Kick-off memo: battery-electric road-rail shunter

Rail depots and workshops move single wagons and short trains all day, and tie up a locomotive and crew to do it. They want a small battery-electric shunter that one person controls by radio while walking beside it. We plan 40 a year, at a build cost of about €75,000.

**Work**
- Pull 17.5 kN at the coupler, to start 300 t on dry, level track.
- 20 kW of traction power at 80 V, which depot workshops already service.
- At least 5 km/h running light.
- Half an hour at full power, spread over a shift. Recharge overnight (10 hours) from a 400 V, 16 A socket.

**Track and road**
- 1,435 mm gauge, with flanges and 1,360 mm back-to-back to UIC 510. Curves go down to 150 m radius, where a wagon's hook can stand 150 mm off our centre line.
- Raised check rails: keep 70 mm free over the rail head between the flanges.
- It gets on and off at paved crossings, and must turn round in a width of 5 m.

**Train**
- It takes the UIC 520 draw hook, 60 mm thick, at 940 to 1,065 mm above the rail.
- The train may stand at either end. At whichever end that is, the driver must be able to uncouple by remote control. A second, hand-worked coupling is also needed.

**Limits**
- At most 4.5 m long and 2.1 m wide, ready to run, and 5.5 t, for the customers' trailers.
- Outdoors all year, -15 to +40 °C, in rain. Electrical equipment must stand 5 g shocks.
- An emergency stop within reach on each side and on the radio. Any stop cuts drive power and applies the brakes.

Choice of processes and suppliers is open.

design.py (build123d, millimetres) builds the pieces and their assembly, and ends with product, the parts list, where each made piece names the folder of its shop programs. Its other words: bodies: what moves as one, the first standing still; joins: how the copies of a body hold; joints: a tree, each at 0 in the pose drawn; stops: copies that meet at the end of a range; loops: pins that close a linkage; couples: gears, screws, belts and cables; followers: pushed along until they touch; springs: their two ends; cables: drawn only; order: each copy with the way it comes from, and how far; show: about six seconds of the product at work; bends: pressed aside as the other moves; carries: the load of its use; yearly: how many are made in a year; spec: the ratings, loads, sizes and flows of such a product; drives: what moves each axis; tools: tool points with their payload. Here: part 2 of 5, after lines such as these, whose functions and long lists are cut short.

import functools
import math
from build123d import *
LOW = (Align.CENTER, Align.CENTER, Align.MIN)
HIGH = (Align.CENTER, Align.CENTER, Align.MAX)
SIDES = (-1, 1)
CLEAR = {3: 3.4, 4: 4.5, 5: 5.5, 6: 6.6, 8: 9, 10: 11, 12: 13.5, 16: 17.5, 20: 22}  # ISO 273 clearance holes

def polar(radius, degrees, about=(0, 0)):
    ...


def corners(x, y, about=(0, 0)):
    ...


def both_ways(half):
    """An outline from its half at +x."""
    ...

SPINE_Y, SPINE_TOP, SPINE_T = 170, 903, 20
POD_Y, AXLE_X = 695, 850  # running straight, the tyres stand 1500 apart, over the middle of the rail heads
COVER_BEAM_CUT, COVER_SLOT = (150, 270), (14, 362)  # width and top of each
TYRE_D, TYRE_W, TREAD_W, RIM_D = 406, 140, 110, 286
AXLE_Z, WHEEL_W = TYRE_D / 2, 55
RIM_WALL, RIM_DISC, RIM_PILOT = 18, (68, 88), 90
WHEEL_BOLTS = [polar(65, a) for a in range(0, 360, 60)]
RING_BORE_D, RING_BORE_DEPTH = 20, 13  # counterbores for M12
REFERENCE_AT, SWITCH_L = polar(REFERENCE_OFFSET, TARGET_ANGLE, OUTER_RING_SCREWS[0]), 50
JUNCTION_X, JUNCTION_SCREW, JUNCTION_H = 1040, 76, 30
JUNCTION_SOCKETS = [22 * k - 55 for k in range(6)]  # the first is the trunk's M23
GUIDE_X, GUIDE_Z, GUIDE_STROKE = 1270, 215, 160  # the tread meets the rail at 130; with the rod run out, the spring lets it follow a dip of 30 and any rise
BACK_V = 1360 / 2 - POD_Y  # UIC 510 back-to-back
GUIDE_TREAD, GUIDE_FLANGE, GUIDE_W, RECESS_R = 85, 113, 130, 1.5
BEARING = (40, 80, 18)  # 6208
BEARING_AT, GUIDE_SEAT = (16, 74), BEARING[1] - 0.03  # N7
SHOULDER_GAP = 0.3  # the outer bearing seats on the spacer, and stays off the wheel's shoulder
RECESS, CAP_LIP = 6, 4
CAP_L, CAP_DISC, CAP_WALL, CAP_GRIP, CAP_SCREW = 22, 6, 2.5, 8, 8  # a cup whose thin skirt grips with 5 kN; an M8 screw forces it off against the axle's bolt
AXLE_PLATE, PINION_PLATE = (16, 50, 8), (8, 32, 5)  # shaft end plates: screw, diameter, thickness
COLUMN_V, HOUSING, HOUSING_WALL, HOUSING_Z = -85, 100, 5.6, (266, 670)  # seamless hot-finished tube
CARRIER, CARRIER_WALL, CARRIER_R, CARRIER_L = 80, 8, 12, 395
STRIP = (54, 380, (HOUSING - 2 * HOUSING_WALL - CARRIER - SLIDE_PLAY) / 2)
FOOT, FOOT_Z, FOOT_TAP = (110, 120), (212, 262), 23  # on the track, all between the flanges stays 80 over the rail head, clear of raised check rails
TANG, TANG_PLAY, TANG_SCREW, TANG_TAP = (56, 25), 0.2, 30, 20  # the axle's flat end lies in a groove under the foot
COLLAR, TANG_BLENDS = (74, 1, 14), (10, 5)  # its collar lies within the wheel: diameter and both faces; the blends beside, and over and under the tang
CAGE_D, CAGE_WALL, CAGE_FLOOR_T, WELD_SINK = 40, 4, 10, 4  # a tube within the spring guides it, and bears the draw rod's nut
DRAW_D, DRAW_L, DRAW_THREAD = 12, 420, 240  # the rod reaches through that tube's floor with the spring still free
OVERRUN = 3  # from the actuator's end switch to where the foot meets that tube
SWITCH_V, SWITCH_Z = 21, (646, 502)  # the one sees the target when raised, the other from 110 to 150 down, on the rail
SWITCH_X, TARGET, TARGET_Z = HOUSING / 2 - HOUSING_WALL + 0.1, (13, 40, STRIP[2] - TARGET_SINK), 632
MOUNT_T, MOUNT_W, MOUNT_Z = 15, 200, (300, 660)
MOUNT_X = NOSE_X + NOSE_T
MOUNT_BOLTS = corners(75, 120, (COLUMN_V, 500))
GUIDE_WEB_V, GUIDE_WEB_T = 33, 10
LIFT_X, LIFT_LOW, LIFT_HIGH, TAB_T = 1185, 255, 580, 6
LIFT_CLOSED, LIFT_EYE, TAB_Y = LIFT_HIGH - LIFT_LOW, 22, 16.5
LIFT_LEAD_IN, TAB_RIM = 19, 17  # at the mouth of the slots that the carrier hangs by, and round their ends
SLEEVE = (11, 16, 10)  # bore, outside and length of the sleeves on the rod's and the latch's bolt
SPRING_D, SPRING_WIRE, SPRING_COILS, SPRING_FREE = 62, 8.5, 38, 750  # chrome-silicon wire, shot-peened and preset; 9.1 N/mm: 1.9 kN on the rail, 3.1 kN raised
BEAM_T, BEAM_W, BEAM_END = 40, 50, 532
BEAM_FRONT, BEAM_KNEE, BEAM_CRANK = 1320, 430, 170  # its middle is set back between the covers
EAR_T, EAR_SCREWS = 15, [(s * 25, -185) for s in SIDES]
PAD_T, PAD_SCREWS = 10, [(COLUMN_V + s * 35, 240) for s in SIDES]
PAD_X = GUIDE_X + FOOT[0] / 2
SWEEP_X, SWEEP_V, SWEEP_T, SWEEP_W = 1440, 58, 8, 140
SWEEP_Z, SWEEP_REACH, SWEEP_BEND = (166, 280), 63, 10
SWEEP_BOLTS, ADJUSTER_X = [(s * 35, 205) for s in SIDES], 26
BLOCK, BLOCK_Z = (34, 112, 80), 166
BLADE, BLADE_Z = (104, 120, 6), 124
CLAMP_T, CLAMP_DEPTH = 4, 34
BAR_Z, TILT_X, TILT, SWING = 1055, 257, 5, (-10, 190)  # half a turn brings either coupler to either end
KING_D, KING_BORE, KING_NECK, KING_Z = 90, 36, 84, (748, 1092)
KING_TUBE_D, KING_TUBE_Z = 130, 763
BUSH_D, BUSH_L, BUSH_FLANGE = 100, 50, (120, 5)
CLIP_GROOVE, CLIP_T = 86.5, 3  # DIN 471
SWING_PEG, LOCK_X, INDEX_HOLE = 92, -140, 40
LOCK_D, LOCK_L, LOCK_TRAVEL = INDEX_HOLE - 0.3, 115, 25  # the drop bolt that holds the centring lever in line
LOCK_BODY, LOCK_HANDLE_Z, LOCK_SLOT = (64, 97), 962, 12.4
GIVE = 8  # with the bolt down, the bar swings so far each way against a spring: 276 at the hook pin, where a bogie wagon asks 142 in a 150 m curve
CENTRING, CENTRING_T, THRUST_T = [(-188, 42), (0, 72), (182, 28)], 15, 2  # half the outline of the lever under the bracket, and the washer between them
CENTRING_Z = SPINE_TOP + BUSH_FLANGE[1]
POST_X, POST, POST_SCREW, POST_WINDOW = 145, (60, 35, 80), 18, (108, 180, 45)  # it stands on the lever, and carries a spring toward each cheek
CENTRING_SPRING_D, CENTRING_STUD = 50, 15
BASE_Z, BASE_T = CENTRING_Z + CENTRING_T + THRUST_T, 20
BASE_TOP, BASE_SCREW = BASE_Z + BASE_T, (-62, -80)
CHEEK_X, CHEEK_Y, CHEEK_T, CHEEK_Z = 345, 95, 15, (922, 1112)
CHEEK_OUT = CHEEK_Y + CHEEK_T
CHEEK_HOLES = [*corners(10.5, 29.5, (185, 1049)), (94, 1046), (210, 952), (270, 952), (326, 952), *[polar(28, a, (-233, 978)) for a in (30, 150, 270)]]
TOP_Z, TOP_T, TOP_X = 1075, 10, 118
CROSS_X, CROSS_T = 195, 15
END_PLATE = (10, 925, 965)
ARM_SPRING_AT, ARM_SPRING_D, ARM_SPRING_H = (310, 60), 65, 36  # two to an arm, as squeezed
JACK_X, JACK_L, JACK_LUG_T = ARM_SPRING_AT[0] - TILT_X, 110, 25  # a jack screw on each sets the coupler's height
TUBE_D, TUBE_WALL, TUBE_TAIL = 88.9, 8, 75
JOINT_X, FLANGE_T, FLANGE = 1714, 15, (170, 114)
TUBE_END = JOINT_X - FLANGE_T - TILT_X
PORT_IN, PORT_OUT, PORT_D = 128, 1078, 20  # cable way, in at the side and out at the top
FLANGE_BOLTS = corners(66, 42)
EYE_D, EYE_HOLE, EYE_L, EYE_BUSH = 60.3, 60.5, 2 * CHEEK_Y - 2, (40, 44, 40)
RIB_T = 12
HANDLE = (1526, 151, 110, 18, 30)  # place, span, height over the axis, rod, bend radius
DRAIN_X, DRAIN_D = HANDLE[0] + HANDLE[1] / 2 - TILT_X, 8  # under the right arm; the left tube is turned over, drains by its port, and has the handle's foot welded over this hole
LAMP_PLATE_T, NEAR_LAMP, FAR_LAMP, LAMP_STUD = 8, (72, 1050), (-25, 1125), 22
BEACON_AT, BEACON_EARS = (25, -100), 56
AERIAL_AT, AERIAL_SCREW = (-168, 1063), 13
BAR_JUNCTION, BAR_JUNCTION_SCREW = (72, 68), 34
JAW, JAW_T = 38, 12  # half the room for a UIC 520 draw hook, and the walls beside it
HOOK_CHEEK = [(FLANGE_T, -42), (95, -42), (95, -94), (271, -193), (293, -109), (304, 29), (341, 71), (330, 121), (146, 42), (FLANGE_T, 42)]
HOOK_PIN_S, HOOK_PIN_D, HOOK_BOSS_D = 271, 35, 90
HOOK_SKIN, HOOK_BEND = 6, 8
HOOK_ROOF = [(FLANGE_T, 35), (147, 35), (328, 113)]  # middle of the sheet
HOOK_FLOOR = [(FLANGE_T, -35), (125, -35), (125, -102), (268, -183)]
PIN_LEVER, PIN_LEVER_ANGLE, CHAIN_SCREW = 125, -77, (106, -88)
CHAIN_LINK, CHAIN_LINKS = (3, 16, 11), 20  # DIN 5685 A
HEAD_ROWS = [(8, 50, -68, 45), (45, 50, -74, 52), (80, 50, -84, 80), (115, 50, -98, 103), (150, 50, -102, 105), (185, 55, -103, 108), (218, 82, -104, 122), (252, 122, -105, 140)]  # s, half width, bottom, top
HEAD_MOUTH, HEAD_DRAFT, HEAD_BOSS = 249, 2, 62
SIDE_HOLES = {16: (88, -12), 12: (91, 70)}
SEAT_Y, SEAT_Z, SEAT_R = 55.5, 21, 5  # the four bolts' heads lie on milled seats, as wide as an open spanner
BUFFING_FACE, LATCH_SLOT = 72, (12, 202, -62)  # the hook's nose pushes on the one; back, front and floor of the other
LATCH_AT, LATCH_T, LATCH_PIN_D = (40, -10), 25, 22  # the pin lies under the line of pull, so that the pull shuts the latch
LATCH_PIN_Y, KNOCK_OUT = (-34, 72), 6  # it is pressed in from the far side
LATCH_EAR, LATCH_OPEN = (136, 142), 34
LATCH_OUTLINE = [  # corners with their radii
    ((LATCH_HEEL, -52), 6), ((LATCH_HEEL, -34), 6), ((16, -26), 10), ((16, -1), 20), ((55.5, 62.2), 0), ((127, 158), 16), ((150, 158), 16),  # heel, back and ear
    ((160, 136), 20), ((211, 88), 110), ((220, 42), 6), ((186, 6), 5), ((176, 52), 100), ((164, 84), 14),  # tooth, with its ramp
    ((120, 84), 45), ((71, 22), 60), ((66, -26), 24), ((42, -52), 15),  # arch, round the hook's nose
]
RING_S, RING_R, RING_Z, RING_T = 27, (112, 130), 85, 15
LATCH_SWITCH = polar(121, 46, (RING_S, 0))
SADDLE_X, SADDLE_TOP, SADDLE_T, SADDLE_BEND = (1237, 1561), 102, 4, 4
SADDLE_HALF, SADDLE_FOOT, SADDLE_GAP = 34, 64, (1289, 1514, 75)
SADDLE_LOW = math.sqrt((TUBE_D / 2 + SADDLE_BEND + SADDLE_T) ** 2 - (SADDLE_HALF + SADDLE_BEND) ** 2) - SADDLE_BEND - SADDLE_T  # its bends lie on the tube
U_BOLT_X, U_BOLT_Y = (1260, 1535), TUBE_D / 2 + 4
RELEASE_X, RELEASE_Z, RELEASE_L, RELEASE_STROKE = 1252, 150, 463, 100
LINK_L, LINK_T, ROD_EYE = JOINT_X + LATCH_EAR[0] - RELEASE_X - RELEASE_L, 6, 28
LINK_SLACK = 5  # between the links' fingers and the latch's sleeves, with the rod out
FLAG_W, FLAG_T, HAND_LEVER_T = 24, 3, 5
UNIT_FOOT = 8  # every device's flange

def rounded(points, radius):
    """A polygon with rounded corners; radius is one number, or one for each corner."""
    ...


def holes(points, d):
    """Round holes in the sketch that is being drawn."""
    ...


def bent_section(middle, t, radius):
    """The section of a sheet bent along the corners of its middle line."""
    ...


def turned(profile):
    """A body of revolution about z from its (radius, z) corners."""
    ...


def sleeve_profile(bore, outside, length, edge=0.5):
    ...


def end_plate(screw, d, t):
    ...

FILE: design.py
def make_wheel_bearing():
    return turned([(25.03, 0), (33, 0), (34, 3), (39, 4), (40, 0), (45, 0), (45, 22), (42, 22), (41.5, 19), (36, 18), (35, 22), (25.03, 22)])


def make_wheel_seal():
    return turned([(26, 0.5), (29, 0.5), (29, 6), (34, 6), (34, 0), (36.2, 0), (36.2, 8), (26, 8), (26, 4), (24, 2)])  # the lip is drawn free: the shaft spreads it


RIM_SEAT = RIM_D / 2 + 0.04  # for a standard 11 1/4 in press-on band: its free bore of 285.75 is 0.3 tight, and it is drawn stretched


def rim_profile(stock=0):
    """With stock: as cast, parted through the disc."""
    near, far = WHEEL_W - TYRE_W / 2 - stock, WHEEL_W + TYRE_W / 2 + stock
    middle, inner, lean = sum(RIM_DISC) / 2, RIM_D / 2 - RIM_WALL, math.tan(math.radians(2))
    bore = lambda w: inner + (abs(w - middle) - 16) * lean
    inside = lambda w, way: [(bore(middle + way * 16), middle + way * 16), (inner - 8, middle + way * 8), (100, middle + way * 8), (96 - 2 * stock, w + way * stock)]
    if stock:
        outside = [(RIM_SEAT + stock, near), (RIM_SEAT + stock + (middle - near) * lean * 0.6, middle), (RIM_SEAT + stock, far)]
        centre = [(RIM_PILOT / 2 - stock, RIM_DISC[1] + stock), (RIM_PILOT / 2 - stock - 1, middle), (RIM_PILOT / 2 - stock, RIM_DISC[0] - stock)]
    else:
        outside = [(RIM_SEAT - 1, near), (RIM_SEAT, near + 1), (RIM_SEAT, far - 1), (RIM_SEAT - 1, far)]
        centre = [(RIM_PILOT / 2, RIM_DISC[1]), (RIM_PILOT / 2, RIM_DISC[0] + 1), (RIM_PILOT / 2 + 1, RIM_DISC[0])]
    return [(bore(near), near), *outside, (bore(far), far), *inside(RIM_DISC[1], 1), *centre, *inside(RIM_DISC[0], -1)[::-1]]


def make_rim():
    with BuildPart() as rim:
        add(turned(rim_profile()))
        with Locations(*WHEEL_BOLTS):
            Hole(CLEAR[16] / 2)
    return rim.part


def make_tyre():
    with BuildPart() as tyre:
        with BuildSketch(Plane.XZ):
            band, tread = RIM_D / 2, TYRE_D / 2
            half = [(band, TYRE_W / 2), (band + 8, TYRE_W / 2), (tread - 12, TREAD_W / 2 + 8), (tread, TREAD_W / 2)]
            add(rounded([*half, *[(r, -w) for r, w in half[::-1]]], [0, 0, 20, 8, 8, 20, 0, 0]))
        revolve(axis=Axis.Z)
    return tyre.part


def make_proximity_switch():
    with BuildPart() as switch:
        Cylinder(6, SWITCH_L - 8, align=LOW)
        Cylinder(5, SWITCH_L, align=LOW)
    return switch.part


def make_switch_nut():
    with BuildPart() as nut:
        add(hexagon(17, 4))
        Hole(6)
    return nut.part


def make_junction_box():
    with BuildPart() as box:
        with BuildSketch():
            RectangleRounded(32, 2 * JUNCTION_SCREW + 14, 6)
            holes([(0, s * JUNCTION_SCREW) for s in SIDES], CLEAR[5])
        extrude(amount=UNIT_FOOT)
        Box(32, 138, JUNCTION_H - 10, align=LOW)
        for v, d in zip(JUNCTION_SOCKETS, (25, 15, 15, 15, 15, 15)):  # sockets with their plugs
            with Locations((0, v)):
                Cylinder(d / 2, JUNCTION_H, align=LOW)
    return box.part


# Rail guides

HOUSING_L = HOUSING_Z[1] - HOUSING_Z[0]


def make_guide_housing():
    with BuildPart() as tube:
        with BuildSketch():
            RectangleRounded(HOUSING, HOUSING, 10)
            RectangleRounded(HOUSING - 2 * HOUSING_WALL, HOUSING - 2 * HOUSING_WALL, 10 - HOUSING_WALL, mode=Mode.SUBTRACT)
        extrude(amount=HOUSING_L)
        with BuildSketch(Plane.YZ):
            with Locations(*[(SWITCH_V, z - HOUSING_Z[0]) for z in SWITCH_Z]):
                Circle(6)
        extrude(amount=HOUSING, mode=Mode.SUBTRACT)
    return tube.part


def make_guide_cap():
    with BuildPart() as cap:
        with BuildSketch():
            RectangleRounded(HOUSING + 10, HOUSING + 10, 12)
            holes([(0, 0)], CAGE_D + 0.4)
        extrude(amount=GUIDE_WEB_T / 2, both=True)
    return cap.part


CAGE_Z, DRAW_Z = FOOT_Z[1] + OVERRUN, FOOT_Z[0] + TANG[1] + WELD_SINK
CAGE_L, CAGE_FLOOR_Z = HOUSING_Z[1] + GUIDE_WEB_T - CAGE_Z, CAGE_Z + WELD_SINK + CAGE_FLOOR_T


def make_cage_tube():
    with BuildPart() as tube:
        Cylinder(CAGE_D / 2, CAGE_L, align=LOW)
        Hole(CAGE_D / 2 - CAGE_WALL)
    return tube.part


def make_cage_floor():
    with BuildPart() as floor:
        Cylinder(CAGE_D / 2 - CAGE_WALL - 0.2, CAGE_FLOOR_T)
        Hole(DRAW_D / 2 + 1)
    return floor.part


def make_draw_rod():
    """Its nut, turned from above by a tube spanner, tensions the spring and lets it down again; in service it is the carrier's lower stop."""
    with BuildPart() as rod:
        Cylinder(DRAW_D / 2, DRAW_L, align=LOW)
    return rod.part


def make_guide_mount():
    with BuildPart() as plate:
        with BuildSketch():
            add(rounded(both_ways([(MOUNT_W / 2, z) for z in MOUNT_Z]), 12))
            holes([(v - COLUMN_V, z) for v, z in MOUNT_BOLTS], CLEAR[16])
        extrude(amount=MOUNT_T / 2, both=True)
    return plate.part


def make_guide_web():
    near, far, low, high = MOUNT_X + MOUNT_T, GUIDE_X - HOUSING / 2, MOUNT_Z[0] + 10, MOUNT_Z[1] - 10
    with BuildPart() as web:
        with BuildSketch():
            add(rounded([(near, low), (far, low), (far, high), (near, high)], 0))
            with Locations((LIFT_X - 12, LIFT_HIGH)):
                SlotOverall(90, 64, rotation=90, mode=Mode.SUBTRACT)  # to reach the actuator's bolt
        extrude(amount=GUIDE_WEB_T / 2, both=True)
    return web.part


def make_beam_ear():
    root = COLUMN_V - HOUSING / 2
    with BuildPart() as ear:
        with BuildSketch():
            add(rounded(both_ways([(40, root - 64), (40, root)]), [12, 0, 0, 12]))
            holes(EAR_SCREWS, CLEAR[12])
        extrude(amount=EAR_T / 2, both=True)
    return ear.part


BEAM_TAPS = [(x, s * (POD_Y + v)) for s in SIDES for x, v in EAR_SCREWS]


def make_tie_beam():
    front, heel, knee = BEAM_FRONT - BEAM_CRANK, 2 * GUIDE_X - BEAM_FRONT, BEAM_KNEE - BEAM_CRANK
    back, mitre = front - BEAM_W, BEAM_W * math.tan(math.radians(22.5))
    half = [(front, knee), (BEAM_FRONT, BEAM_KNEE), (BEAM_FRONT, BEAM_END), (heel, BEAM_END), (heel, knee + mitre + heel - back), (back, knee + mitre)]
    radii = [40, 40, 8, 8, 40, 40 + BEAM_W]
    with BuildPart() as beam:
        with BuildSketch():
            add(rounded([*[(x - GUIDE_X, y) for x, y in half], *[(x - GUIDE_X, -y) for x, y in half[::-1]]], radii + radii[::-1]))
            holes(BEAM_TAPS, 12)
        extrude(amount=BEAM_T / 2, both=True)
    return beam.part


def make_upper_tab():
    reach = GUIDE_X - HOUSING / 2 - LIFT_X
    with BuildPart() as tab:
        with BuildSketch():
            add(rounded([(-13, -11), (reach, -11), (reach, 50), (10, 50), (-13, 14)], [5, 0, 0, 10, 10]))
            holes([(0, 0)], 10.3)
        extrude(amount=TAB_T / 2, both=True)
    return tab.part


def make_lower_tab():
    """One stands on each side of the lift rod and hangs on its sleeve. The slot is open below, so the rod only pulls, and no blow from the rail reaches it."""
    reach, low, high, slot = GUIDE_X - FOOT[0] / 2 - LIFT_X, FOOT_Z[0] - LIFT_LOW, TAB_RIM, SLEEVE[1] + 0.4
    with BuildPart() as tab:
        with BuildSketch():
            outline = [(-high, high), (-high, low), (-slot / 2, low), (-slot / 2, -0.2), (slot / 2, -0.2), (slot / 2, low + LIFT_LEAD_IN), (slot / 2 + LIFT_LEAD_IN, low), (reach, low), (reach, high)]
            add(rounded(outline, [12, 3, 5, 0, 0, 10, 0, 0, 0]))
            holes([(0, -0.2)], slot)
        extrude(amount=TAB_T / 2, both=True)
    return tab.part


def make_sleeve():
    with BuildPart() as sleeve:
        Cylinder(SLEEVE[1] / 2, SLEEVE[2])
        Hole(SLEEVE[0] / 2)
    return sleeve.part


def make_carrier():
    with BuildPart() as tube:
        with BuildSketch():
            RectangleRounded(CARRIER, CARRIER, CARRIER_R)
            RectangleRounded(CARRIER - 2 * CARRIER_WALL, CARRIER - 2 * CARRIER_WALL, CARRIER_R - CARRIER_WALL, mode=Mode.SUBTRACT)
        extrude(amount=CARRIER_L)
    return tube.part


STRIP_Z = FOOT_Z[1] + CARRIER_L - STRIP[1] / 2


def make_wear_strip():
    """All four have the front one's notch for the target."""
    x, y, notch = STRIP[0] / 2, STRIP[1] / 2, (SWITCH_V - TARGET[0] / 2 - 2, TARGET_Z - TARGET[1] / 2 - 3 - STRIP_Z)
    with BuildPart() as strip:
        with BuildSketch():
            add(rounded([(-x, -y), (x, -y), (x, notch[1]), notch, (notch[0], y), (-x, y)], 3))
        extrude(amount=STRIP[2], dir=(0, 0, 1))
    return strip.part


def make_guide_target():
    with BuildPart() as target:
        with BuildSketch():
            RectangleRounded(*TARGET[:2], 2)
        extrude(amount=TARGET[2] / 2, both=True)
    return target.part


FOOT_TAPS = [(v - COLUMN_V, z - GUIDE_Z) for v, z in PAD_SCREWS]
TANG_FACES = [FOOT_Z[0] - GUIDE_Z + up for up in (0, TANG[1])]  # about the axle's middle
TANG_TAPS = [(0, s * TANG_SCREW) for s in SIDES]


def make_carrier_foot():
    with BuildPart() as foot:
        with Locations((0, 0, TANG_FACES[0])):
            Box(*FOOT, FOOT_Z[1] - FOOT_Z[0], align=LOW)
            Box(TANG[0] + TANG_PLAY, FOOT[1], TANG[1], align=LOW, mode=Mode.SUBTRACT)
        chamfer(foot.edges().filter_by(Axis.Y).group_by(Axis.Z)[0].sort_by(Axis.X)[1:3], 1)
        Hole(DRAW_D / 2 + 0.1)
        with Locations(*[(*at, TANG_FACES[1]) for at in TANG_TAPS]):
            Cylinder(6, TANG_TAP, align=LOW, mode=Mode.SUBTRACT)
        with BuildSketch(Plane.YZ.offset(FOOT[0] / 2)):
            with Locations(*FOOT_TAPS):
                Circle(5)
        extrude(amount=-FOOT_TAP, mode=Mode.SUBTRACT)
    return foot.part


AXLE_ENDS = (COLUMN_V - BACK_V - FOOT[1] / 2 + 5, BEARING_AT[1] + BEARING[2] - 0.5)
AXLE_TAP, TANG_HOLES = 38, [(0, TANG_FACES[0], COLUMN_V - BACK_V + y) for _, y in TANG_TAPS]


def guide_axle_profile():
    r, (back, front), (d, _, face) = BEARING[0] / 2 - 0.012, AXLE_ENDS, COLLAR  # g6 in the bearings, whose inner rings stand still
    return [(d / 2, back), (d / 2, face), (25, face), (25, BEARING_AT[0]), (r, BEARING_AT[0]), (r, front - 1), (r - 1, front)]


def make_guide_axle():
    """Along z, with y up."""
    (back, front), (d, root, _) = AXLE_ENDS, COLLAR
    with BuildPart() as axle:
        add(turned([(0, back), *guide_axle_profile(), (0, front)]))
        for plane, faces, blend in zip((Plane.XZ, Plane.YZ), ([s * TANG[0] / 2 for s in SIDES], TANG_FACES), TANG_BLENDS):
            with BuildSketch(plane):
                with Locations(*[(face + s * d / 2, root) for face, s in zip(faces, SIDES)]):
                    RectangleRounded(d, front - back, blend, align=(Align.CENTER, Align.MAX))
            extrude(amount=d, both=True, mode=Mode.SUBTRACT)
        with Locations(*[Location(at, (90, 0, 0)) for at in TANG_HOLES]):
            CounterBoreHole(CLEAR[12] / 2, RING_BORE_D / 2, RING_BORE_DEPTH)
        with Locations((0, 0, front)):
            Cylinder(8, AXLE_TAP, align=HIGH, mode=Mode.SUBTRACT)
    return axle.part


def make_axle_end_plate():
    return end_plate(*AXLE_PLATE)


def guide_wheel_outside():
    """From the back face over the flange and the 1:40 tread, after UIC 510; each corner with its radius."""
    return [((GUIDE_FLANGE, 0), 12), ((GUIDE_FLANGE, 22), 12), ((GUIDE_TREAD + 1, 32), 13), ((GUIDE_TREAD - 1.5, GUIDE_W), 4)]


def guide_wheel_inside():
    seat, back, front = GUIDE_SEAT / 2, BEARING_AT[0], BEARING_AT[1] - SHOULDER_GAP
    return [(48, GUIDE_W), (48, GUIDE_W - RECESS), (seat + 1, GUIDE_W - RECESS), (seat, GUIDE_W - RECESS - 1), (seat, front), (35, front), (35, back + BEARING[2]), (seat, back + BEARING[2]), (seat, 1), (seat + 1, 0)]


def make_guide_wheel():
    outside, inside = guide_wheel_outside(), guide_wheel_inside()
    with BuildPart() as wheel:
        with BuildSketch(Plane.XZ):
            add(rounded([*[p for p, _ in outside], *inside], [*[r for _, r in outside], 0, RECESS_R, *[0] * (len(inside) - 2)]))
        revolve(axis=Axis.Z)
    return wheel.part


def make_guide_bearing_inner():
    with BuildPart() as ring:
        add(turned(sleeve_profile(BEARING[0], 52.6, BEARING[2], 0.8)))
        with Locations((0, 0, BEARING[2] / 2)):
            Torus(30, 6)  # the row of balls
    return ring.part


def make_guide_bearing_outer():
    r, w = BEARING[1] / 2, BEARING[2]
    with BuildPart() as ring:
        add(turned([(26.5, 1), (33.5, 1), (33.5, 0), (r - 1, 0), (r, 1), (r, w - 1), (r - 1, w), (33.5, w), (33.5, w - 1), (26.5, w - 1)]))
        with Locations((0, 0, w / 2)):
            Torus(30, 6.03, mode=Mode.SUBTRACT)
    return ring.part


BEARING_SPACER = (BEARING[0] + 0.3, 50, BEARING_AT[1] - BEARING_AT[0] - BEARING[2])


def make_bearing_spacer():
    return turned(sleeve_profile(*BEARING_SPACER))


def wheel_cap_profile():
    """From its outer face inward: the lip that seats in the wheel's recess, a relief, and the land that grips."""
    r, lip, land = GUIDE_SEAT / 2 + 0.045, 43.5, CAP_L - CAP_GRIP  # 0.09 press fit
    return [(lip - 0.5, 0), (lip, 0.5), (lip, CAP_LIP), (r - 0.5, CAP_LIP), (r - 0.5, land), (r, land), (r, CAP_L - 1), (r - 1, CAP_L)]


CAP_BORE = BEARING[1] - 2 * CAP_WALL


def make_wheel_cap():
    with BuildPart() as cap:
        add(turned([(0, 0), *wheel_cap_profile(), (CAP_BORE / 2, CAP_L), (CAP_BORE / 2, CAP_DISC), (0, CAP_DISC)]))
        Hole(CAP_SCREW / 2)
    return cap.part


SPRING_FITTED = HOUSING_Z[1] - FOOT_Z[1]


def make_guide_spring():
    with BuildPart() as spring:
        Cylinder(SPRING_D / 2, SPRING_FITTED, align=LOW)
        Hole(SPRING_D / 2 - SPRING_WIRE)
    return spring.part


LIFT_NUT = (63, 20)  # where the spindle nut stands with the rod in, and its length


def make_lift_housing():
    with BuildPart() as housing:
        with BuildSketch(Plane.XY.offset(18)):
            with Locations((-23, 0)):
                SlotCenterToCenter(46, 52)
        extrude(amount=45)  # gearbox
        fillet(housing.edges().group_by(Axis.Z)[0] + housing.edges().group_by(Axis.Z)[-1], 2.5)
        Box(28, 28, 20, align=LOW)
        with Locations(Rot(90, 0, 0)):
            Cylinder(14, 28)
            Hole(5.1)
        with Locations((0, 0, -2)):
            Box(56, TAB_T + 0.2, 28, mode=Mode.SUBTRACT)
        with Locations((-41, 0, 7)):
            Cylinder(5, 12, align=LOW)  # cable gland
        with Locations((0, 0, 63)):
            Cylinder(19, 235, align=LOW)
        with Locations((0, 0, 284)):
            Cylinder(20.5, 14, align=LOW)  # end cap with the wiper
        with Locations((0, 0, LIFT_NUT[0])):
            Cylinder(12.65, LIFT_CLOSED, align=LOW, mode=Mode.SUBTRACT)
            Cylinder(15.1, LIFT_NUT[1] + GUIDE_STROKE, align=LOW, mode=Mode.SUBTRACT)  # the nut's way
    return housing.part


def make_lift_motor():
    with BuildPart() as motor:
        with Locations((-46, 0, 63)):
            Cylinder(21, 92, align=LOW)
        fillet(motor.edges().group_by(Axis.Z)[-1], 3)
    return motor.part


def make_lift_rod():
    with BuildPart() as rod:
        with Locations((0, 0, LIFT_NUT[0])):
            Cylinder(12.5, LIFT_CLOSED + 12.5 - LIFT_NUT[0], align=LOW)
            Cylinder(15, LIFT_NUT[1], align=LOW)
        chamfer(rod.edges().group_by(Axis.Z)[-1], 1)
        with Locations(Location((0, 0, LIFT_CLOSED), (90, 0, 0))):
            Cylinder(5.1, 50, mode=Mode.SUBTRACT)
        with Locations(*[(0, s * (LIFT_EYE / 2 + 5), LIFT_CLOSED + 2) for s in SIDES]):
            Box(30, 10, 25, mode=Mode.SUBTRACT)  # flats for the sleeves
    return rod.part


SWEEP_ROOT = (322, COVER_SLOT[1] - 6)  # the arm leaves its pad above the guide wheel's flange


def make_sweeper_pad():
    (low, high), inner, outer, sole = SWEEP_ROOT, COLUMN_V - 50, BACK_V - 8, FOOT_Z[0] + 2
    with BuildPart() as pad:
        with BuildSketch():
            add(rounded([(inner, sole), (outer, sole), (outer, low), (12, low), (12, high), (-55, high), (inner, 256)], 6))
            holes(PAD_SCREWS, CLEAR[10])
        extrude(amount=PAD_T / 2, both=True)
    return pad.part


def make_sweeper_arm():
    root, (low, top) = PAD_X + PAD_T, SWEEP_ROOT
    outline = [(root, low), (1376, 288), (1406, 288), (1408, 174), (SWEEP_X, 174), (SWEEP_X, 262), (SWEEP_X - 3, 290), (1402, top), (root, top)]
    with BuildPart() as arm:
        with BuildSketch():
            add(rounded(outline, [0, 12, 12, 8, 0, 0, 60, 25, 0]))
        extrude(amount=SWEEP_T / 2, both=True)
    return arm.part


ANGLE_MIDDLE = [(SWEEP_T / 2, SWEEP_Z[0]), (SWEEP_T / 2, SWEEP_Z[1] - SWEEP_T / 2), (SWEEP_REACH, SWEEP_Z[1] - SWEEP_T / 2)]
BLADE_X = SWEEP_T + BLOCK[0]


def make_sweeper_angle():
    with BuildPart() as angle:
        extrude(Plane.XZ * bent_section(ANGLE_MIDDLE, SWEEP_T, SWEEP_BEND), amount=SWEEP_W / 2, both=True)
        with BuildSketch(Plane.YZ):
            with Locations(*SWEEP_BOLTS):
                SlotCenterToCenter(16, CLEAR[8], rotation=90)  # height adjustment
        extrude(amount=SWEEP_T, mode=Mode.SUBTRACT)
        with Locations((ADJUSTER_X, 0, SWEEP_Z[1])):
            Cylinder(CLEAR[8] / 2, SWEEP_T, align=HIGH, mode=Mode.SUBTRACT)
    return angle.part


def make_sweeper_block():
    with BuildPart() as block:
        with Locations((SWEEP_T + BLOCK[0] / 2, 0, BLOCK_Z)):
            Box(*BLOCK, align=LOW)
        with BuildSketch(Plane.YZ):
            with Locations(*SWEEP_BOLTS):
                Circle(CLEAR[8] / 2)
        extrude(amount=BLADE_X, mode=Mode.SUBTRACT)
        with Locations((ADJUSTER_X, 0, BLOCK_Z + BLOCK[2])):
            Cylinder(4, 28, align=HIGH, mode=Mode.SUBTRACT)
    return block.part


def make_sweeper_blade():
    with BuildPart() as blade:
        with BuildSketch():
            with Locations((0, BLADE_Z + BLADE[1] / 2)):
                RectangleRounded(*BLADE[:2], 3)
            holes(SWEEP_BOLTS, CLEAR[8])
        extrude(amount=BLADE[2] / 2, both=True)
    return blade.part


CLAMP_X, CLAMP_Y = BLADE_X + BLADE[2] + CLAMP_T / 2, BLOCK[1] / 2 + 1 + CLAMP_T / 2
CLAMP_MIDDLE = [(CLAMP_X + CLAMP_T / 2 - CLAMP_DEPTH, -CLAMP_Y), (CLAMP_X, -CLAMP_Y), (CLAMP_X, CLAMP_Y), (CLAMP_X + CLAMP_T / 2 - CLAMP_DEPTH, CLAMP_Y)]


def make_sweeper_clamp():
    with BuildPart() as clamp:
        extrude(Plane.XY.offset(BLOCK_Z + BLOCK[2] / 2) * bent_section(CLAMP_MIDDLE, CLAMP_T, CLAMP_T), amount=BLOCK[2] / 2, both=True)
        with BuildSketch(Plane.YZ):
            with Locations(*SWEEP_BOLTS):
                Circle(CLEAR[8] / 2)
        extrude(amount=CLAMP_X + CLAMP_T, mode=Mode.SUBTRACT)
    return clamp.part


# Bar bracket

CLIP_Z = KING_TUBE_Z - BUSH_FLANGE[1] - 0.3 - CLIP_T


def king_pin_profile():
    r, neck, (low, high) = KING_D / 2 - 0.1, KING_NECK / 2, KING_Z  # 0.15 play once the bushes are pressed in; the room between them is packed with grease
    return [(r - 1.5, low), (r, low + 1.5), (r, BASE_Z), (neck, BASE_Z), (neck, high - 1), (neck - 1, high)]


def make_king_pin():
    with BuildPart() as pin:
        add(turned([(KING_BORE / 2, KING_Z[0]), *king_pin_profile(), (KING_BORE / 2, KING_Z[1])]))
        with BuildSketch(Plane.XY.offset(CLIP_Z - 0.15)):
            Circle(KING_D)
            Circle(CLIP_GROOVE / 2, mode=Mode.SUBTRACT)
        extrude(amount=CLIP_T + 0.15, mode=Mode.SUBTRACT)
    return pin.part

def make_king_circlip():
    inner, wide, lug, across = CLIP_GROOVE / 2, 8.2, 8.8, 8
    with BuildPart() as ring:
        with BuildSketch():
            with Locations((0, 0.2 * wide)):
                Circle(inner + 0.8 * wide)
            with Locations((-across, -0.6 * inner), (across, -0.6 * inner)):
                Rectangle(7, inner + lug, align=(Align.CENTER, Align.MAX))
            Circle(inner + lug, mode=Mode.INTERSECT)
            Circle(inner, mode=Mode.SUBTRACT)
            Rectangle(9, inner + 2 * lug, align=(Align.CENTER, Align.MAX), mode=Mode.SUBTRACT)
            holes([(s * across, -48) for s in SIDES], 3.5)
        extrude(amount=CLIP_T)
    return ring.part


POST_SCREWS = [(POST_X + s * POST_SCREW, 0) for s in SIDES]
POST_Z, CENTRING_SPRING_Z = CENTRING_Z + CENTRING_T, POST[2] - CENTRING_SPRING_D / 2


def make_centring_lever():
    """It turns on the king pin. The drop bolt holds it to the spine, and its springs hold the bracket to it."""
    with BuildPart() as lever:
        with BuildSketch():
            add(rounded([*CENTRING, *[(x, -y) for x, y in CENTRING[::-1]]], [30, 70, 10, 10, 70, 30]))
            holes([(0, 0)], KING_D + 0.2)
            holes([(LOCK_X, 0)], LOCK_BODY[0] + 0.4)
            holes([(SWING_PEG, 0)], 12)
            holes(POST_SCREWS, 10)
        extrude(amount=CENTRING_T / 2, both=True)
    return lever.part


def make_thrust_washer():
    with BuildPart() as washer:
        Cylinder(BUSH_FLANGE[0] / 2, THRUST_T)
        Hole(KING_D / 2 + 0.25)
    return washer.part


def make_spring_post():
    with BuildPart() as post:
        Box(*POST, align=LOW)
        with Locations(*[(x - POST_X, y) for x, y in POST_SCREWS]):
            Hole(CLEAR[10] / 2)
        with Locations(Location((0, 0, CENTRING_SPRING_Z), (90, 0, 0))):
            Hole(5)
    return post.part


def make_centring_spring():
    # Squeezed 2.5 from its free length of 80, and 23 at the stop, where it pushes the coupler back with 250 N; drawn as fitted
    with BuildPart() as spring:
        Cylinder(CENTRING_SPRING_D / 2, CHEEK_Y - POST[1] / 2 + 0.4, align=LOW)
        fillet(spring.edges().group_by(Axis.Z)[-1], 2)
        Cylinder(5, CENTRING_STUD, align=HIGH)
    return spring.part


def make_bracket_base():
    (near, far, half), play = POST_WINDOW, 1
    reach = GIVE - math.degrees(play / -LOCK_X)
    with BuildPart() as base:
        with BuildSketch():
            Rectangle(2 * CHEEK_X, 2 * CHEEK_Y)
            holes([(0, 0)], KING_NECK + 0.3)
            SlotArc(Edge.make_circle(-LOCK_X, start_angle=180 - reach, end_angle=180 + reach), LOCK_BODY[0] + 2 * play, mode=Mode.SUBTRACT)  # its ends stop the give
            with Locations(((near + far) / 2, 0)):
                RectangleRounded(far - near, 2 * half, 5, mode=Mode.SUBTRACT)
            holes(corners(*ARM_SPRING_AT), 12)
            holes([BASE_SCREW], 8)
        extrude(amount=BASE_T / 2, both=True)
    return base.part


AERIAL_SCREWS = [(AERIAL_AT[0] + s * AERIAL_SCREW, AERIAL_AT[1]) for s in SIDES]
TILT_PINS = [(s * TILT_X, BAR_Z) for s in SIDES]


def cheek_plate(pin_hole):
    low, high = CHEEK_Z
    outline = [(-CHEEK_X, low), (CHEEK_X, low), (CHEEK_X, high), (177, high), (TOP_X + 2, TOP_Z), (-TOP_X - 2, TOP_Z), (-150, high), (-CHEEK_X, high)]
    with BuildPart() as cheek:
        with BuildSketch():
            add(rounded(outline, [15, 15, 48, 20, 0, 0, 10, 48]))
            add(rounded([(-218, BASE_TOP), (-22, BASE_TOP), (-120, 1058)], [3, 3, 25]), mode=Mode.SUBTRACT)  # hand window to the drop bolt
            holes(TILT_PINS, pin_hole)
            holes([(-233, 978)], 30)
            holes([NEAR_LAMP], 26)  # room for the lamp's nut
            holes(CHEEK_HOLES, 7)
            holes(AERIAL_SCREWS, 4)
        extrude(amount=CHEEK_T / 2, both=True)
    return cheek.part


def make_bracket_cheek():
    return cheek_plate(TILT_SLEEVE[0])


def make_far_cheek():
    return cheek_plate(EYE_BUSH[0])  # the tilt sleeves go in through it


BEACON_SCREWS = [(BEACON_AT[0] + s * BEACON_EARS, BEACON_AT[1]) for s in SIDES]
BAR_JUNCTION_SCREWS = [(BAR_JUNCTION[0] + s * BAR_JUNCTION_SCREW, BAR_JUNCTION[1]) for s in SIDES]


def make_bracket_top():
    with BuildPart() as top:
        with BuildSketch():
            add(rounded([(-TOP_X, CHEEK_OUT), (-TOP_X, -CHEEK_OUT), (-100, -CHEEK_OUT - 8), (-45, -165), (95, -165), (TOP_X, -CHEEK_OUT), (TOP_X, CHEEK_OUT)], [0, 0, 0, 20, 20, 0, 0]))
            holes([(0, 0)], KING_NECK + 0.3)
            holes([*BEACON_SCREWS, *BAR_JUNCTION_SCREWS], 5)
        extrude(amount=TOP_T / 2, both=True)
    return top.part


def make_cross_plate():
    reach = (TILT_X - CROSS_X + CROSS_T / 2) * math.tan(math.radians(TILT)) + TUBE_D / 2 / math.cos(math.radians(TILT))
    with BuildPart() as plate:
        with BuildSketch():
            add(rounded(both_ways([(CHEEK_Y, BASE_TOP), (CHEEK_Y, CHEEK_Z[1] - 12), (40, CHEEK_Z[1] + 8)]), [0, 0, 40, 40, 0, 0]))
            with Locations((0, BAR_Z)):
                SlotOverall(2 * reach + 0.1, TUBE_D + 2, rotation=90, mode=Mode.SUBTRACT)  # its ends stop the arm's tail
        extrude(amount=CROSS_T / 2, both=True)
    return plate.part


def make_bracket_end():
    with BuildPart() as plate:
        with BuildSketch():
            RectangleRounded(2 * CHEEK_OUT, END_PLATE[2] - END_PLATE[1], 6)
        extrude(amount=END_PLATE[0] / 2, both=True)
    return plate.part


def make_lamp_plate():
    with BuildPart() as plate:
        with BuildSketch():
            add(rounded([(-107, TOP_Z - 7), (-19, 929), (115, 929), (88, 960), (88, TOP_Z), (-100, TOP_Z)], [6, 3, 3, 20, 0, 0]))
            holes([NEAR_LAMP], CLEAR[10])
        extrude(amount=LAMP_PLATE_T / 2, both=True)
    return plate.part


def make_lamp_post():
    with BuildPart() as post:
        with BuildSketch():
            with Locations((0, -45)):
                RectangleRounded(50, 140, 15)
            holes([(0, 0)], CLEAR[10])
        extrude(amount=LAMP_PLATE_T / 2, both=True)
    return post.part


LAMP_STEM = 97  # from the plate to the lamp's middle


def make_work_light():
    """Its stud points to -z and it shines along +x."""
    with BuildPart() as lamp:
        with BuildSketch(Plane.YZ.offset(-12)):
            with Locations((0, LAMP_STEM)):
                RectangleRounded(98, 98, 24)
        extrude(amount=45)
        fillet(lamp.faces().sort_by(Axis.X)[0].edges(), 10)
        add(make_light_lens(), mode=Mode.SUBTRACT)
        for y, depth in ((-27, 18), (-9, 25), (9, 25), (27, 18)):  # cooling fins
            with BuildSketch(Plane.XZ.offset(y - 3)):
                add(rounded([(-8, LAMP_STEM - 38), (-8, LAMP_STEM + 38), (-12 - depth, LAMP_STEM + 22), (-12 - depth, LAMP_STEM - 22)], [0, 0, 8, 8]))
            extrude(amount=6)
        Cylinder(11, LAMP_STEM - 40, align=LOW)
        Cylinder(5, LAMP_STUD, align=HIGH)
    return lamp.part


def make_light_lens():
    with BuildPart() as lens:
        with BuildSketch(Plane.YZ.offset(29)):
            with Locations((0, LAMP_STEM)):
                RectangleRounded(80, 80, 16)
        extrude(amount=5)
        with BuildSketch(Plane.YZ.offset(29)):
            with Locations((0, LAMP_STEM)):
                RectangleRounded(86, 86, 19)  # its rim lies behind the bezel
        extrude(amount=2)
    return lens.part


def make_beacon_base():
    with BuildPart() as base:
        with BuildSketch():
            SlotCenterToCenter(2 * BEACON_EARS, 18)
            holes([(s * BEACON_EARS, 0) for s in SIDES], CLEAR[5])
        extrude(amount=UNIT_FOOT)
        add(turned([(0, 0), (50, 0), (50, 22), (43, 22), (43, 26), (45, 26), (45, 29), (0, 29)]))
    return base.part


def make_beacon_lens():
    return turned([(43, 22), (49, 22), (49, 40), (47, 42), (46.5, 60), (45.5, 61), (45, 84), (41, 88), (0, 88), (0, 85), (42, 83), (45, 32), (45, 26), (43, 26)])


def make_aerial():
    with BuildPart() as aerial:
        Box(45, 22, 35)
        fillet(aerial.edges(), 2)
        add(turned([(0, 15), (7, 15), (7, 28), (5.5, 30), (5.5, 62), (6.5, 63), (6.5, 75), (4.5, 77), (3.5, 190), (0, 191)]))
        with Locations(*[Location((s * AERIAL_SCREW, -11, 0), (90, 0, 0)) for s in SIDES]):
            CounterBoreHole(CLEAR[4] / 2, 4, 5)
    return aerial.part


def make_bar_junction():
    with BuildPart() as box:
        with BuildSketch():
            RectangleRounded(2 * BAR_JUNCTION_SCREW + 14, 56, 6)
            holes([(s * BAR_JUNCTION_SCREW, 0) for s in SIDES], CLEAR[5])
        extrude(amount=UNIT_FOOT)
        Box(54, 56, 30, align=LOW)
        fillet(box.edges().group_by(Axis.Z)[-1], 4)
    return box.part


LOCK_Z, LOCK_TAP = SPINE_TOP - SPINE_T, 24  # the bolt's tip, and its handle's hole


def make_lock_body():
    with BuildPart() as body:
        add(turned(sleeve_profile(INDEX_HOLE, *LOCK_BODY, 1)))
        with BuildSketch(Plane.XZ):
            with Locations((0, LOCK_HANDLE_Z + LOCK_TRAVEL / 2 - CENTRING_Z)):
                SlotOverall(LOCK_TRAVEL + 12, LOCK_SLOT, rotation=90)  # its ends stop the handle
        extrude(amount=LOCK_BODY[0], mode=Mode.SUBTRACT)
    return body.part


def lock_plunger_profile():
    r = LOCK_D / 2
    return [(0, 0), (r - 2, 0), (r, 3), (r, LOCK_L - 1), (r - 1, LOCK_L), (0, LOCK_L)]


def make_lock_plunger():
    """Lifted by hand, it rides on the spine until it drops into the next hole."""
    with BuildPart() as bolt:
        add(turned(lock_plunger_profile()))
        with Locations(Location((0, -LOCK_D / 2, LOCK_HANDLE_Z - LOCK_Z), (90, 0, 0))):
            Cylinder(5, LOCK_TAP, align=HIGH, mode=Mode.SUBTRACT)
    return bolt.part


def make_lock_handle():
    return turned([*shank(10, 14), (6, 0), (6, 25), (8, 25), (10, 76), (8, 80), (0, 80)])


def make_arm_spring():
    # The two bear the arm's 11 kN squeezed 4 from their free length of 40, and give 2.4 degrees under 20 kg at the coupler; drawn as fitted
    with BuildPart() as spring:
        Cylinder(ARM_SPRING_D / 2, ARM_SPRING_H + 0.4, align=LOW)
        fillet(spring.edges().group_by(Axis.Z)[-1], 2)
        Cylinder(6, 17, align=HIGH)
    return spring.part


# Arms, about their tilt pins, pointing along +x

TILT_SLEEVE = (20.5, EYE_BUSH[0] - 0.04, CHEEK_Y + CHEEK_OUT + 1)  # f7 in the bushes and the far cheek; its bolt draws it against the near one


def make_tilt_sleeve():
    return turned(sleeve_profile(*TILT_SLEEVE, 1))


def make_arm_eye():
    return turned(sleeve_profile(EYE_BUSH[1], EYE_D, EYE_L, 1))


def make_eye_bush():
    return turned(sleeve_profile(*EYE_BUSH, 0.4))


def make_arm_tube():
    with BuildPart() as tube:
        with BuildSketch(Plane.YZ.offset(-TUBE_TAIL)):
            Circle(TUBE_D / 2)
            Circle(TUBE_D / 2 - TUBE_WALL, mode=Mode.SUBTRACT)
        extrude(amount=TUBE_TAIL + TUBE_END)
        with Locations(Rot(90, 0, 0)):
            Cylinder(EYE_HOLE / 2, 2 * TUBE_D, mode=Mode.SUBTRACT)
        with Locations(Location((PORT_IN, 0, 0), (-90, 0, 0)), Location((PORT_OUT, 0, 0))):
            Cylinder(PORT_D / 2, TUBE_D, align=LOW, mode=Mode.SUBTRACT)
        with Locations((DRAIN_X, 0, 0)):
            Cylinder(DRAIN_D / 2, TUBE_D, align=HIGH, mode=Mode.SUBTRACT)
    return tube.part


def make_jack_lug():
    near, far, inner, outer = EYE_D / 2, JACK_X + 27, TUBE_D / 2, ARM_SPRING_AT[1] + 22
    with BuildPart() as lug:
        with BuildSketch():
            add(rounded([(near, inner), (far, inner), (far, outer), (near, outer)], [0, 0, 20, 0]))
            holes([(JACK_X, ARM_SPRING_AT[1])], 12)
        extrude(amount=JACK_LUG_T / 2, both=True)
    return lug.part


def make_jack_screw():
    with BuildPart() as screw:
        add(turned([(0, 0), (29, 0), (30, 1), (30, 6), (12, 14), (12, 18), (6, 18), (6, JACK_L - 0.5), (5.5, JACK_L), (0, JACK_L)]))
        with BuildSketch(Plane.XY.offset(JACK_L)):
            RegularPolygon(3, 6, major_radius=False)
        extrude(amount=-6, mode=Mode.SUBTRACT)
    return screw.part


def make_coupler_flange():
    with BuildPart() as flange:
        with BuildSketch():
            RectangleRounded(*FLANGE, 10)
            holes(FLANGE_BOLTS, CLEAR[12])
            holes([(0, 0)], 30)  # vent
        extrude(amount=FLANGE_T / 2, both=True)
    return flange.part


def make_arm_gusset():
    with BuildPart() as gusset:
        with BuildSketch():
            add(rounded([(0, TUBE_D / 2), (0, 82), (-88, 78), (-155, TUBE_D / 2 + 5), (-155, TUBE_D / 2)], [0, 0, 10, 0, 0]))
        extrude(amount=RIB_T / 2, both=True)
    return gusset.part


def make_handle():
    _, span, high, d, bend = HANDLE
    with BuildPart() as handle:
        with BuildLine(Plane.XZ) as path:
            FilletPolyline((-span / 2, TUBE_D / 2), (-span / 2, high), (span / 2, high), (span / 2, TUBE_D / 2), radius=bend)
        with BuildSketch(Plane.XY.offset(TUBE_D / 2)):
            with Locations((-span / 2, 0)):
                Circle(d / 2)
        sweep(path=path.wires()[0])
    return handle.part


# Pin coupler for the draw hook

HOOK_OUT = JAW + JAW_T


def make_hook_cheek():
    with BuildPart() as cheek:
        with BuildSketch():
            add(rounded(HOOK_CHEEK, [0, 12, 8, 10, 60, 30, 25, 12, 30, 0]))
            holes([(HOOK_PIN_S, 0)], HOOK_PIN_D + 1)
            holes([CHAIN_SCREW], 4)
        extrude(amount=JAW_T / 2, both=True)
    return cheek.part


def make_hook_roof():
    with BuildPart() as roof:
        extrude(Plane.XZ * bent_section(HOOK_ROOF, HOOK_SKIN, HOOK_BEND), amount=JAW, both=True)
    return roof.part


def make_hook_floor():
    with BuildPart() as floor:
        extrude(Plane.XZ * bent_section(HOOK_FLOOR, HOOK_SKIN, HOOK_BEND), amount=JAW, both=True)
    return floor.part


def make_hook_boss():
    with BuildPart() as boss:
        with BuildSketch():
            Circle(HOOK_BOSS_D / 2)
            with Locations((HOOK_BOSS_D / 2 - 12, 0)):
                Rectangle(20, HOOK_BOSS_D, align=(Align.MIN, Align.CENTER), mode=Mode.SUBTRACT)  # flush with the mouth
            holes([(0, 0)], HOOK_PIN_D + 1)
        extrude(amount=JAW_T / 2, both=True)
    return boss.part


def make_hook_rib():
    end = HOOK_PIN_S - HOOK_BOSS_D / 2
    with BuildPart() as rib:
        with BuildSketch():
            add(rounded([(FLANGE_T, HOOK_OUT), (end, HOOK_OUT), (end, HOOK_OUT + JAW_T), (FLANGE_T, 82)], 0))
        extrude(amount=RIB_T / 2, both=True)
    return rib.part


def make_hook_gusset():
    top, front = HOOK_FLOOR[0][1] - HOOK_SKIN / 2, HOOK_FLOOR[1][0] - HOOK_SKIN / 2
    with BuildPart() as gusset:
        with BuildSketch():
            add(rounded([(FLANGE_T, top), (FLANGE_T, -56), (45, -62), (72, -100), (front, -95), (front, top - 10), (front - 10, top)], [0, 0, 20, 25, 0, 0, 0]))
            holes([(92, -69)], 30)  # lifting hole
        extrude(amount=RIB_T / 2, both=True)
    return gusset.part


HOOK_SPAN = 2 * (HOOK_OUT + JAW_T)
LEVER_T, KEEPER_AT, KEEPER_HOLE = 4, HOOK_SPAN + 6.4, 8.2


def hook_pin_profile():
    """From the lever's inner face along the pin."""
    r, tip = HOOK_PIN_D / 2, HOOK_SPAN + 24
    return [(0, 0), (r, 0), (r, tip - 6), (r - 3, tip), (0, tip)]


def make_hook_pin():
    with BuildPart() as pin:
        add(turned(hook_pin_profile()))
        with Locations(Location((0, 0, KEEPER_AT), (90, 0, 0))):
            Hole(KEEPER_HOLE / 2)
    return pin.part


def make_pin_lever():
    with BuildPart() as lever:
        with BuildSketch():
            add(rounded([(-21, -21), (PIN_LEVER + 9.5, -13), (PIN_LEVER + 9.5, 13), (-21, 21)], [16, 6, 6, 16]))
            holes([(PIN_LEVER + 1.5, 0)], 8)
        extrude(amount=LEVER_T / 2, both=True)
    return lever.part


def make_keeper_pin():
    grip = HOOK_PIN_D + 0.5
    with BuildPart() as pin:
        add(turned([(0, -grip - 8), (3, -grip - 8), (4, -grip - 7), (4, 0), (6, 0), (6, 2.5), (4, 2.5), (4, 11), (0, 11)]))
        with Locations((0, 3.15, -grip - 0.8)):
            Sphere(1.5)  # sprung ball
        with Locations(Location((0, 0, 20), (90, 0, 0))):
            Torus(11.5, 0.9)  # pull ring
    return pin.part


LEVER_Y = HOOK_SPAN / 2 + 0.2  # its inner face
CHAIN_Y = HOOK_OUT + 8  # the last link lies on the screw's lock nut


def chain_joints():
    """Where the links bear on each other: two straight falls and a round bight between lever and screw."""
    start = Vector(*polar(PIN_LEVER + 4.2, PIN_LEVER_ANGLE, (HOOK_PIN_S, 0)))
    end = Vector(*polar(2.2, 125, CHAIN_SCREW))
    first, last = -100, -235
    for _ in range(400):  # the two falls swing until the chain reaches its screw
        joints = [start]
        for k in range(CHAIN_LINKS):
            joints.append(joints[-1] + Vector(*polar(CHAIN_LINK[1] - 0.3, first + (last - first) * max(0, min(1, (k - 3) / 7)))))
        first += 0.3 * (end - joints[-1]).dot(Vector(*polar(1, first + 90)))
        last += 0.15 * (end - joints[-1]).dot(Vector(*polar(1, last + 90)))
    y = LEVER_Y + LEVER_T / 2
    return [Vector(p.X, y + (CHAIN_Y - y) * max(0, min(1, (k - 1) / (CHAIN_LINKS - 2))), p.Y) for k, p in enumerate(joints)]


def make_chain():
    wire, pitch, width = CHAIN_LINK
    r = (width - wire) / 2
    side = (pitch + wire) / 2 - r
    with BuildPart() as link:
        with BuildLine(Plane.XZ):
            Line((-r, 0), (-r, side))
            ThreePointArc((-r, side), (0, side + r), (r, side))
            Line((r, side), (r, -side))
            ThreePointArc((r, -side), (0, -side - r), (-r, -side))
            Line((-r, -side), (-r, 0))
        with BuildSketch():
            with Locations((-r, 0)):
                Circle(wire / 2)
        sweep()
    joints = chain_joints()
    places = [Plane((a + b) / 2, x_dir=(b - a).cross(Vector(0, 1, 0)), z_dir=b - a).location for a, b in zip(joints, joints[1:])]
    return Part([at * Rot(0, 0, 90 * (1 - k % 2)) * link.part.solid() for k, at in enumerate(places)])


# Automatic coupler

@functools.cache
def head_body(inset=0):
    """The funnel's outside, or the room in it."""
    # Top and bottom are crowned, for draft from the parting at y = 0
    sections = []
    for s, half, low, high in HEAD_ROWS:
        half, low, high = half - inset, low + inset, high - inset
        fall = half * math.tan(math.radians(HEAD_DRAFT))
        outline = rounded([(0, low), (half, low + fall), (half, high - fall), (0, high), (-half, high - fall), (-half, low + fall)], [0, *[24 - inset] * 2] * 2)
        sections.append(Plane.YZ.offset(s) * outline.face().outer_wire())
    return Solid.make_loft(sections)


def drafted(outline, radius, half, draft=HEAD_DRAFT):
    """A side view that stands out to both sides of the parting."""
    with BuildPart() as body:
        extrude(Plane.XZ * rounded(outline, radius), amount=half, taper=draft)
        mirror(about=Plane.XZ)
    return body.part


@functools.cache
def head_pattern():
    """The casting's outside, with stock on the flange."""
    high, wide = FLANGE[1] / 2 + 2, FLANGE[0] / 2
    with BuildPart() as head:
        add(head_body())
        add(drafted([(-50, -200), (HEAD_MOUTH, -200), (HEAD_MOUTH, 200), (-50, 200)], 0, 150), mode=Mode.INTERSECT)
        add(drafted([(-6, -high), (FLANGE_T + 5, -high), (FLANGE_T + 5, high), (-6, high)], 5, wide))
        add(drafted([(14, -60), (142, -60), (143, -107), (135, -163), (75, -150), (30, -115)], [0, 0, 30, 8, 120, 60], 14, 3))  # guide horn
        add(drafted([(60, -35), (171, -35), (171, 14), (60, 14)], [8, 18, 18, 8], 72, 3))  # buffing pads
        add(drafted([(10, -18), (70, -18), (70, -1), (10, -1)], 4, 69))
        add(drafted([(68, 40), (140, 36), (112, 92), (72, 92)], [10, 8, 18, 18], HEAD_BOSS, 3))  # bosses
        add(drafted([(95, -82), (150, -82), (150, -20), (95, -20)], 8, HEAD_BOSS, 3))  # ledges
        add(drafted([(148, 80), (205, 86), (205, 102), (148, 96)], 5, HEAD_BOSS, 3))  # ribs
        with BuildSketch(Plane.XZ):
            with Locations(LATCH_AT):
                Circle(24)
        extrude(amount=-LATCH_PIN_Y[1], taper=3)  # for the latch's pin
    return head.part


@functools.cache
def head_room():
    """The throat is 177 high, for a UIC 520 draw hook."""
    back, front, floor = LATCH_SLOT
    with BuildPart() as room:
        add(head_body(JAW_T))
        with Locations((BUFFING_FACE, 0, 0)):
            Box(400, 400, 400, align=(Align.MIN, Align.CENTER, Align.CENTER), mode=Mode.INTERSECT)
        add(drafted([(back, floor), (front, floor), (front, 175), (back, 175)], 10, LATCH_T / 2 + 3))  # the latch's slot
    return room.part


LATCH_HOLE = LATCH_PIN_Y[1] - LATCH_PIN_Y[0] + 4  # its depth


def make_coupler_head():
    r = LATCH_PIN_D / 2
    with BuildPart() as head:
        add(head_pattern())
        add(head_room(), mode=Mode.SUBTRACT)
        Box(40, 400, 400, align=(Align.MAX, Align.CENTER, Align.CENTER), mode=Mode.SUBTRACT)
        with BuildSketch(Plane.YZ):
            with Locations(*FLANGE_BOLTS):
                Circle(CLEAR[12] / 2)
        extrude(amount=FLANGE_T + 6, mode=Mode.SUBTRACT)
        for side in SIDES:
            with BuildSketch(Plane.XY.offset(side * SEAT_Z)):
                with Locations(*[(FLANGE_T + SEAT_R, s * FLANGE[0] / 2) for s in SIDES]):
                    SlotCenterToCenter(FLANGE[0] - 2 * SEAT_Y, 2 * SEAT_R, rotation=90)
            extrude(amount=side * FLANGE[1] / 2, mode=Mode.SUBTRACT)
        with BuildSketch(Plane.XZ):
            for d, at in {**SIDE_HOLES, KNOCK_OUT: LATCH_AT}.items():
                with Locations(at):
                    Circle(d / 2)
        extrude(amount=100, both=True, mode=Mode.SUBTRACT)
        mouth = Location((LATCH_AT[0], LATCH_PIN_Y[1], LATCH_AT[1]), (90, 0, 0))
        add(mouth * turned([(0, 0), (r, 0), (r, LATCH_HOLE), (0, LATCH_HOLE + 0.6 * r)]), mode=Mode.SUBTRACT)
    return head.part


def make_latch():
    """The entering hook lifts it by the ramp on its tooth; it falls behind the hook's tip by its own weight, and stops on its heel."""
    with BuildPart() as latch:
        with BuildSketch():
            add(rounded(*zip(*LATCH_OUTLINE)))
            holes([LATCH_AT], LATCH_PIN_D + 0.2)
            holes([LATCH_EAR], 10.2)
        extrude(amount=LATCH_T / 2, both=True)
    return latch.part


LATCH_PIN_L = LATCH_PIN_Y[1] - LATCH_PIN_Y[0]


def latch_pin_profile():
    r = LATCH_PIN_D / 2 + 0.025  # 0.05 press fit in the head
    return [(0, 0), (r - 1, 0), (r, 1), (r, LATCH_PIN_L - 1), (r - 1, LATCH_PIN_L), (0, LATCH_PIN_L)]


def make_latch_pin():
    return turned(latch_pin_profile())


def make_release_link():
    """It slides on the ring's spoke. Its finger draws the latch open, and is left behind when the hook or a hand lifts it."""
    sole, finger = RING_Z + RING_T + 0.2 - RELEASE_Z, LINK_L + SLEEVE[1] / 2 + LINK_SLACK
    outline = [(-12, 12), (-12, sole + 14), (-5, sole), (88, sole), (100, sole + 9), (finger + 17, sole + 9), (finger + 14, 30), (finger, 30), (finger, sole + 26), (12, sole + 26), (12, 12)]
    with BuildPart() as link:
        with BuildSketch():
            add(rounded(outline, [10, 8, 2, 8, 8, 10, 6, 3, 6, 8, 10]))
            holes([(0, 0)], 10.3)
        extrude(amount=LINK_T / 2, both=True)
    return link.part


SENSOR_H, EAR_OUT = 22, LATCH_T / 2 + SLEEVE[2]
FLAG_Y, FLAG_Z = EAR_OUT + FLAG_T / 2, RING_Z + RING_T + SENSOR_H + 3 + FLAG_T / 2 - LATCH_EAR[1]
FLAG_MIDDLE = [(FLAG_Y, 12), (FLAG_Y, FLAG_Z), (round(LATCH_SWITCH[1]) + 10, FLAG_Z)]


def make_latch_flag():
    """It stands 3 mm over the latch switch while the latch is shut; an entering hook takes it away and lets it come back."""
    with BuildPart() as flag:
        extrude(Plane.YZ * bent_section(FLAG_MIDDLE, FLAG_T, FLAG_T), amount=FLAG_W / 2, both=True)
        with Locations((0, *FLAG_MIDDLE[-1])):
            Box(36, FLAG_W, FLAG_T, align=(Align.MAX, Align.MAX, Align.CENTER))
        with Locations(Location((0, FLAG_Y, 0), (90, 0, 0))):
            Cylinder(CLEAR[10] / 2, FLAG_T, mode=Mode.SUBTRACT)
    return flag.part


HAND_LEVER_MIDDLE = [(-EAR_OUT - HAND_LEVER_T / 2, 13), (-EAR_OUT - HAND_LEVER_T / 2, -26), (-135, -26)]


def make_hand_lever():
    """Lifted, it opens the latch without current."""
    (root, _), _, (tip, low) = HAND_LEVER_MIDDLE
    with BuildPart() as lever:
        extrude(Plane.YZ * bent_section(HAND_LEVER_MIDDLE, HAND_LEVER_T, HAND_LEVER_T), amount=13, both=True)
        with BuildSketch(Plane.XY.offset(low)):
            add(rounded([(0, -50), (-13, -50), (-48, -95), (-48, tip), (0, tip)], [0, 0, 15, 12, 0]))
        extrude(amount=HAND_LEVER_T / 2, both=True)
        with Locations(Location((0, root, 0), (90, 0, 0))):
            Cylinder(CLEAR[10] / 2, HAND_LEVER_T, mode=Mode.SUBTRACT)
    return lever.part


def make_guard_ring():
    with BuildPart() as ring:
        with BuildSketch() as flat:
            with Locations((RING_S, 0)):
                Circle(RING_R[1])
                Circle(RING_R[0], mode=Mode.SUBTRACT)
                Rectangle(200, 2 * HEAD_BOSS + 8, align=(Align.MIN, Align.CENTER), mode=Mode.SUBTRACT)
            with Locations((-FLANGE_T / 2, 0)):
                Rectangle(25, 2 * RING_R[0] + 2)  # spoke
            holes([LATCH_SWITCH], 6)
        extrude(amount=RING_T / 2, both=True)
    return ring.part


RING_POST_H = RING_Z - FLANGE[1] / 2


def make_ring_post():
    with BuildPart() as post:
        Box(140, RING_POST_H, FLANGE_T)
    return post.part


def make_latch_switch():
    with BuildPart() as switch:
        Box(30, 20, SENSOR_H, align=LOW)
        fillet(switch.edges().filter_by(Axis.Z), 3)
        Cylinder(3, 12, align=HIGH)
    return switch.part


def make_latch_switch_plug():
    with BuildPart() as plug:
        with Locations(Location((15, 0, 12), (0, 90, 0))):
            Cylinder(10, 32, align=LOW)
        fillet(plug.edges().group_by(Axis.X)[-1], 5)
    return plug.part


SADDLE_MIDDLE = both_ways([(SADDLE_FOOT, SADDLE_LOW + SADDLE_T / 2), (SADDLE_HALF - SADDLE_T / 2, SADDLE_LOW + SADDLE_T / 2), (SADDLE_HALF - SADDLE_T / 2, SADDLE_TOP - SADDLE_T / 2)])
U_BOLT_HOLES = [(x, s * U_BOLT_Y) for x in U_BOLT_X for s in SIDES]


def make_saddle():
    start, end, low = SADDLE_GAP
    with BuildPart() as saddle:
        extrude(Plane.YZ.offset(sum(SADDLE_X) / 2) * bent_section(SADDLE_MIDDLE, SADDLE_T, SADDLE_BEND), amount=(SADDLE_X[1] - SADDLE_X[0]) / 2, both=True)
        with BuildSketch(Plane.XZ):
            with Locations(((start + end) / 2, low)):
                RectangleRounded(end - start, 100, 5, align=(Align.CENTER, Align.MAX))
            with Locations((start - 11, 58)):
                SlotOverall(16, 5, rotation=90)  # for a cable tie
        extrude(amount=SADDLE_FOOT, both=True, mode=Mode.SUBTRACT)
        with Locations((SADDLE_X[1], 0, SADDLE_TOP)):
            Box(47, 40, SADDLE_T, align=(Align.MIN, Align.CENTER, Align.MAX))  # tongue under the rod
        with Locations(*[(*at, SADDLE_LOW) for at in U_BOLT_HOLES]):
            Cylinder(CLEAR[8] / 2, SADDLE_T, align=LOW, mode=Mode.SUBTRACT)
    return saddle.part


def make_saddle_lug():
    low = SADDLE_TOP - RELEASE_Z
    with BuildPart() as lug:
        with BuildSketch():
            add(rounded([(-12, low), (70, low), (70, low + 6), (16, low + 14), (16, -22), (11, -18), (11, 11), (-12, 11)], [0, 0, 0, 5, 0, 0, 9, 9]))
            holes([(0, 0)], 10.3)
        extrude(amount=TAB_T / 2, both=True)
    return lug.part


U_BOLT_TOP = 64
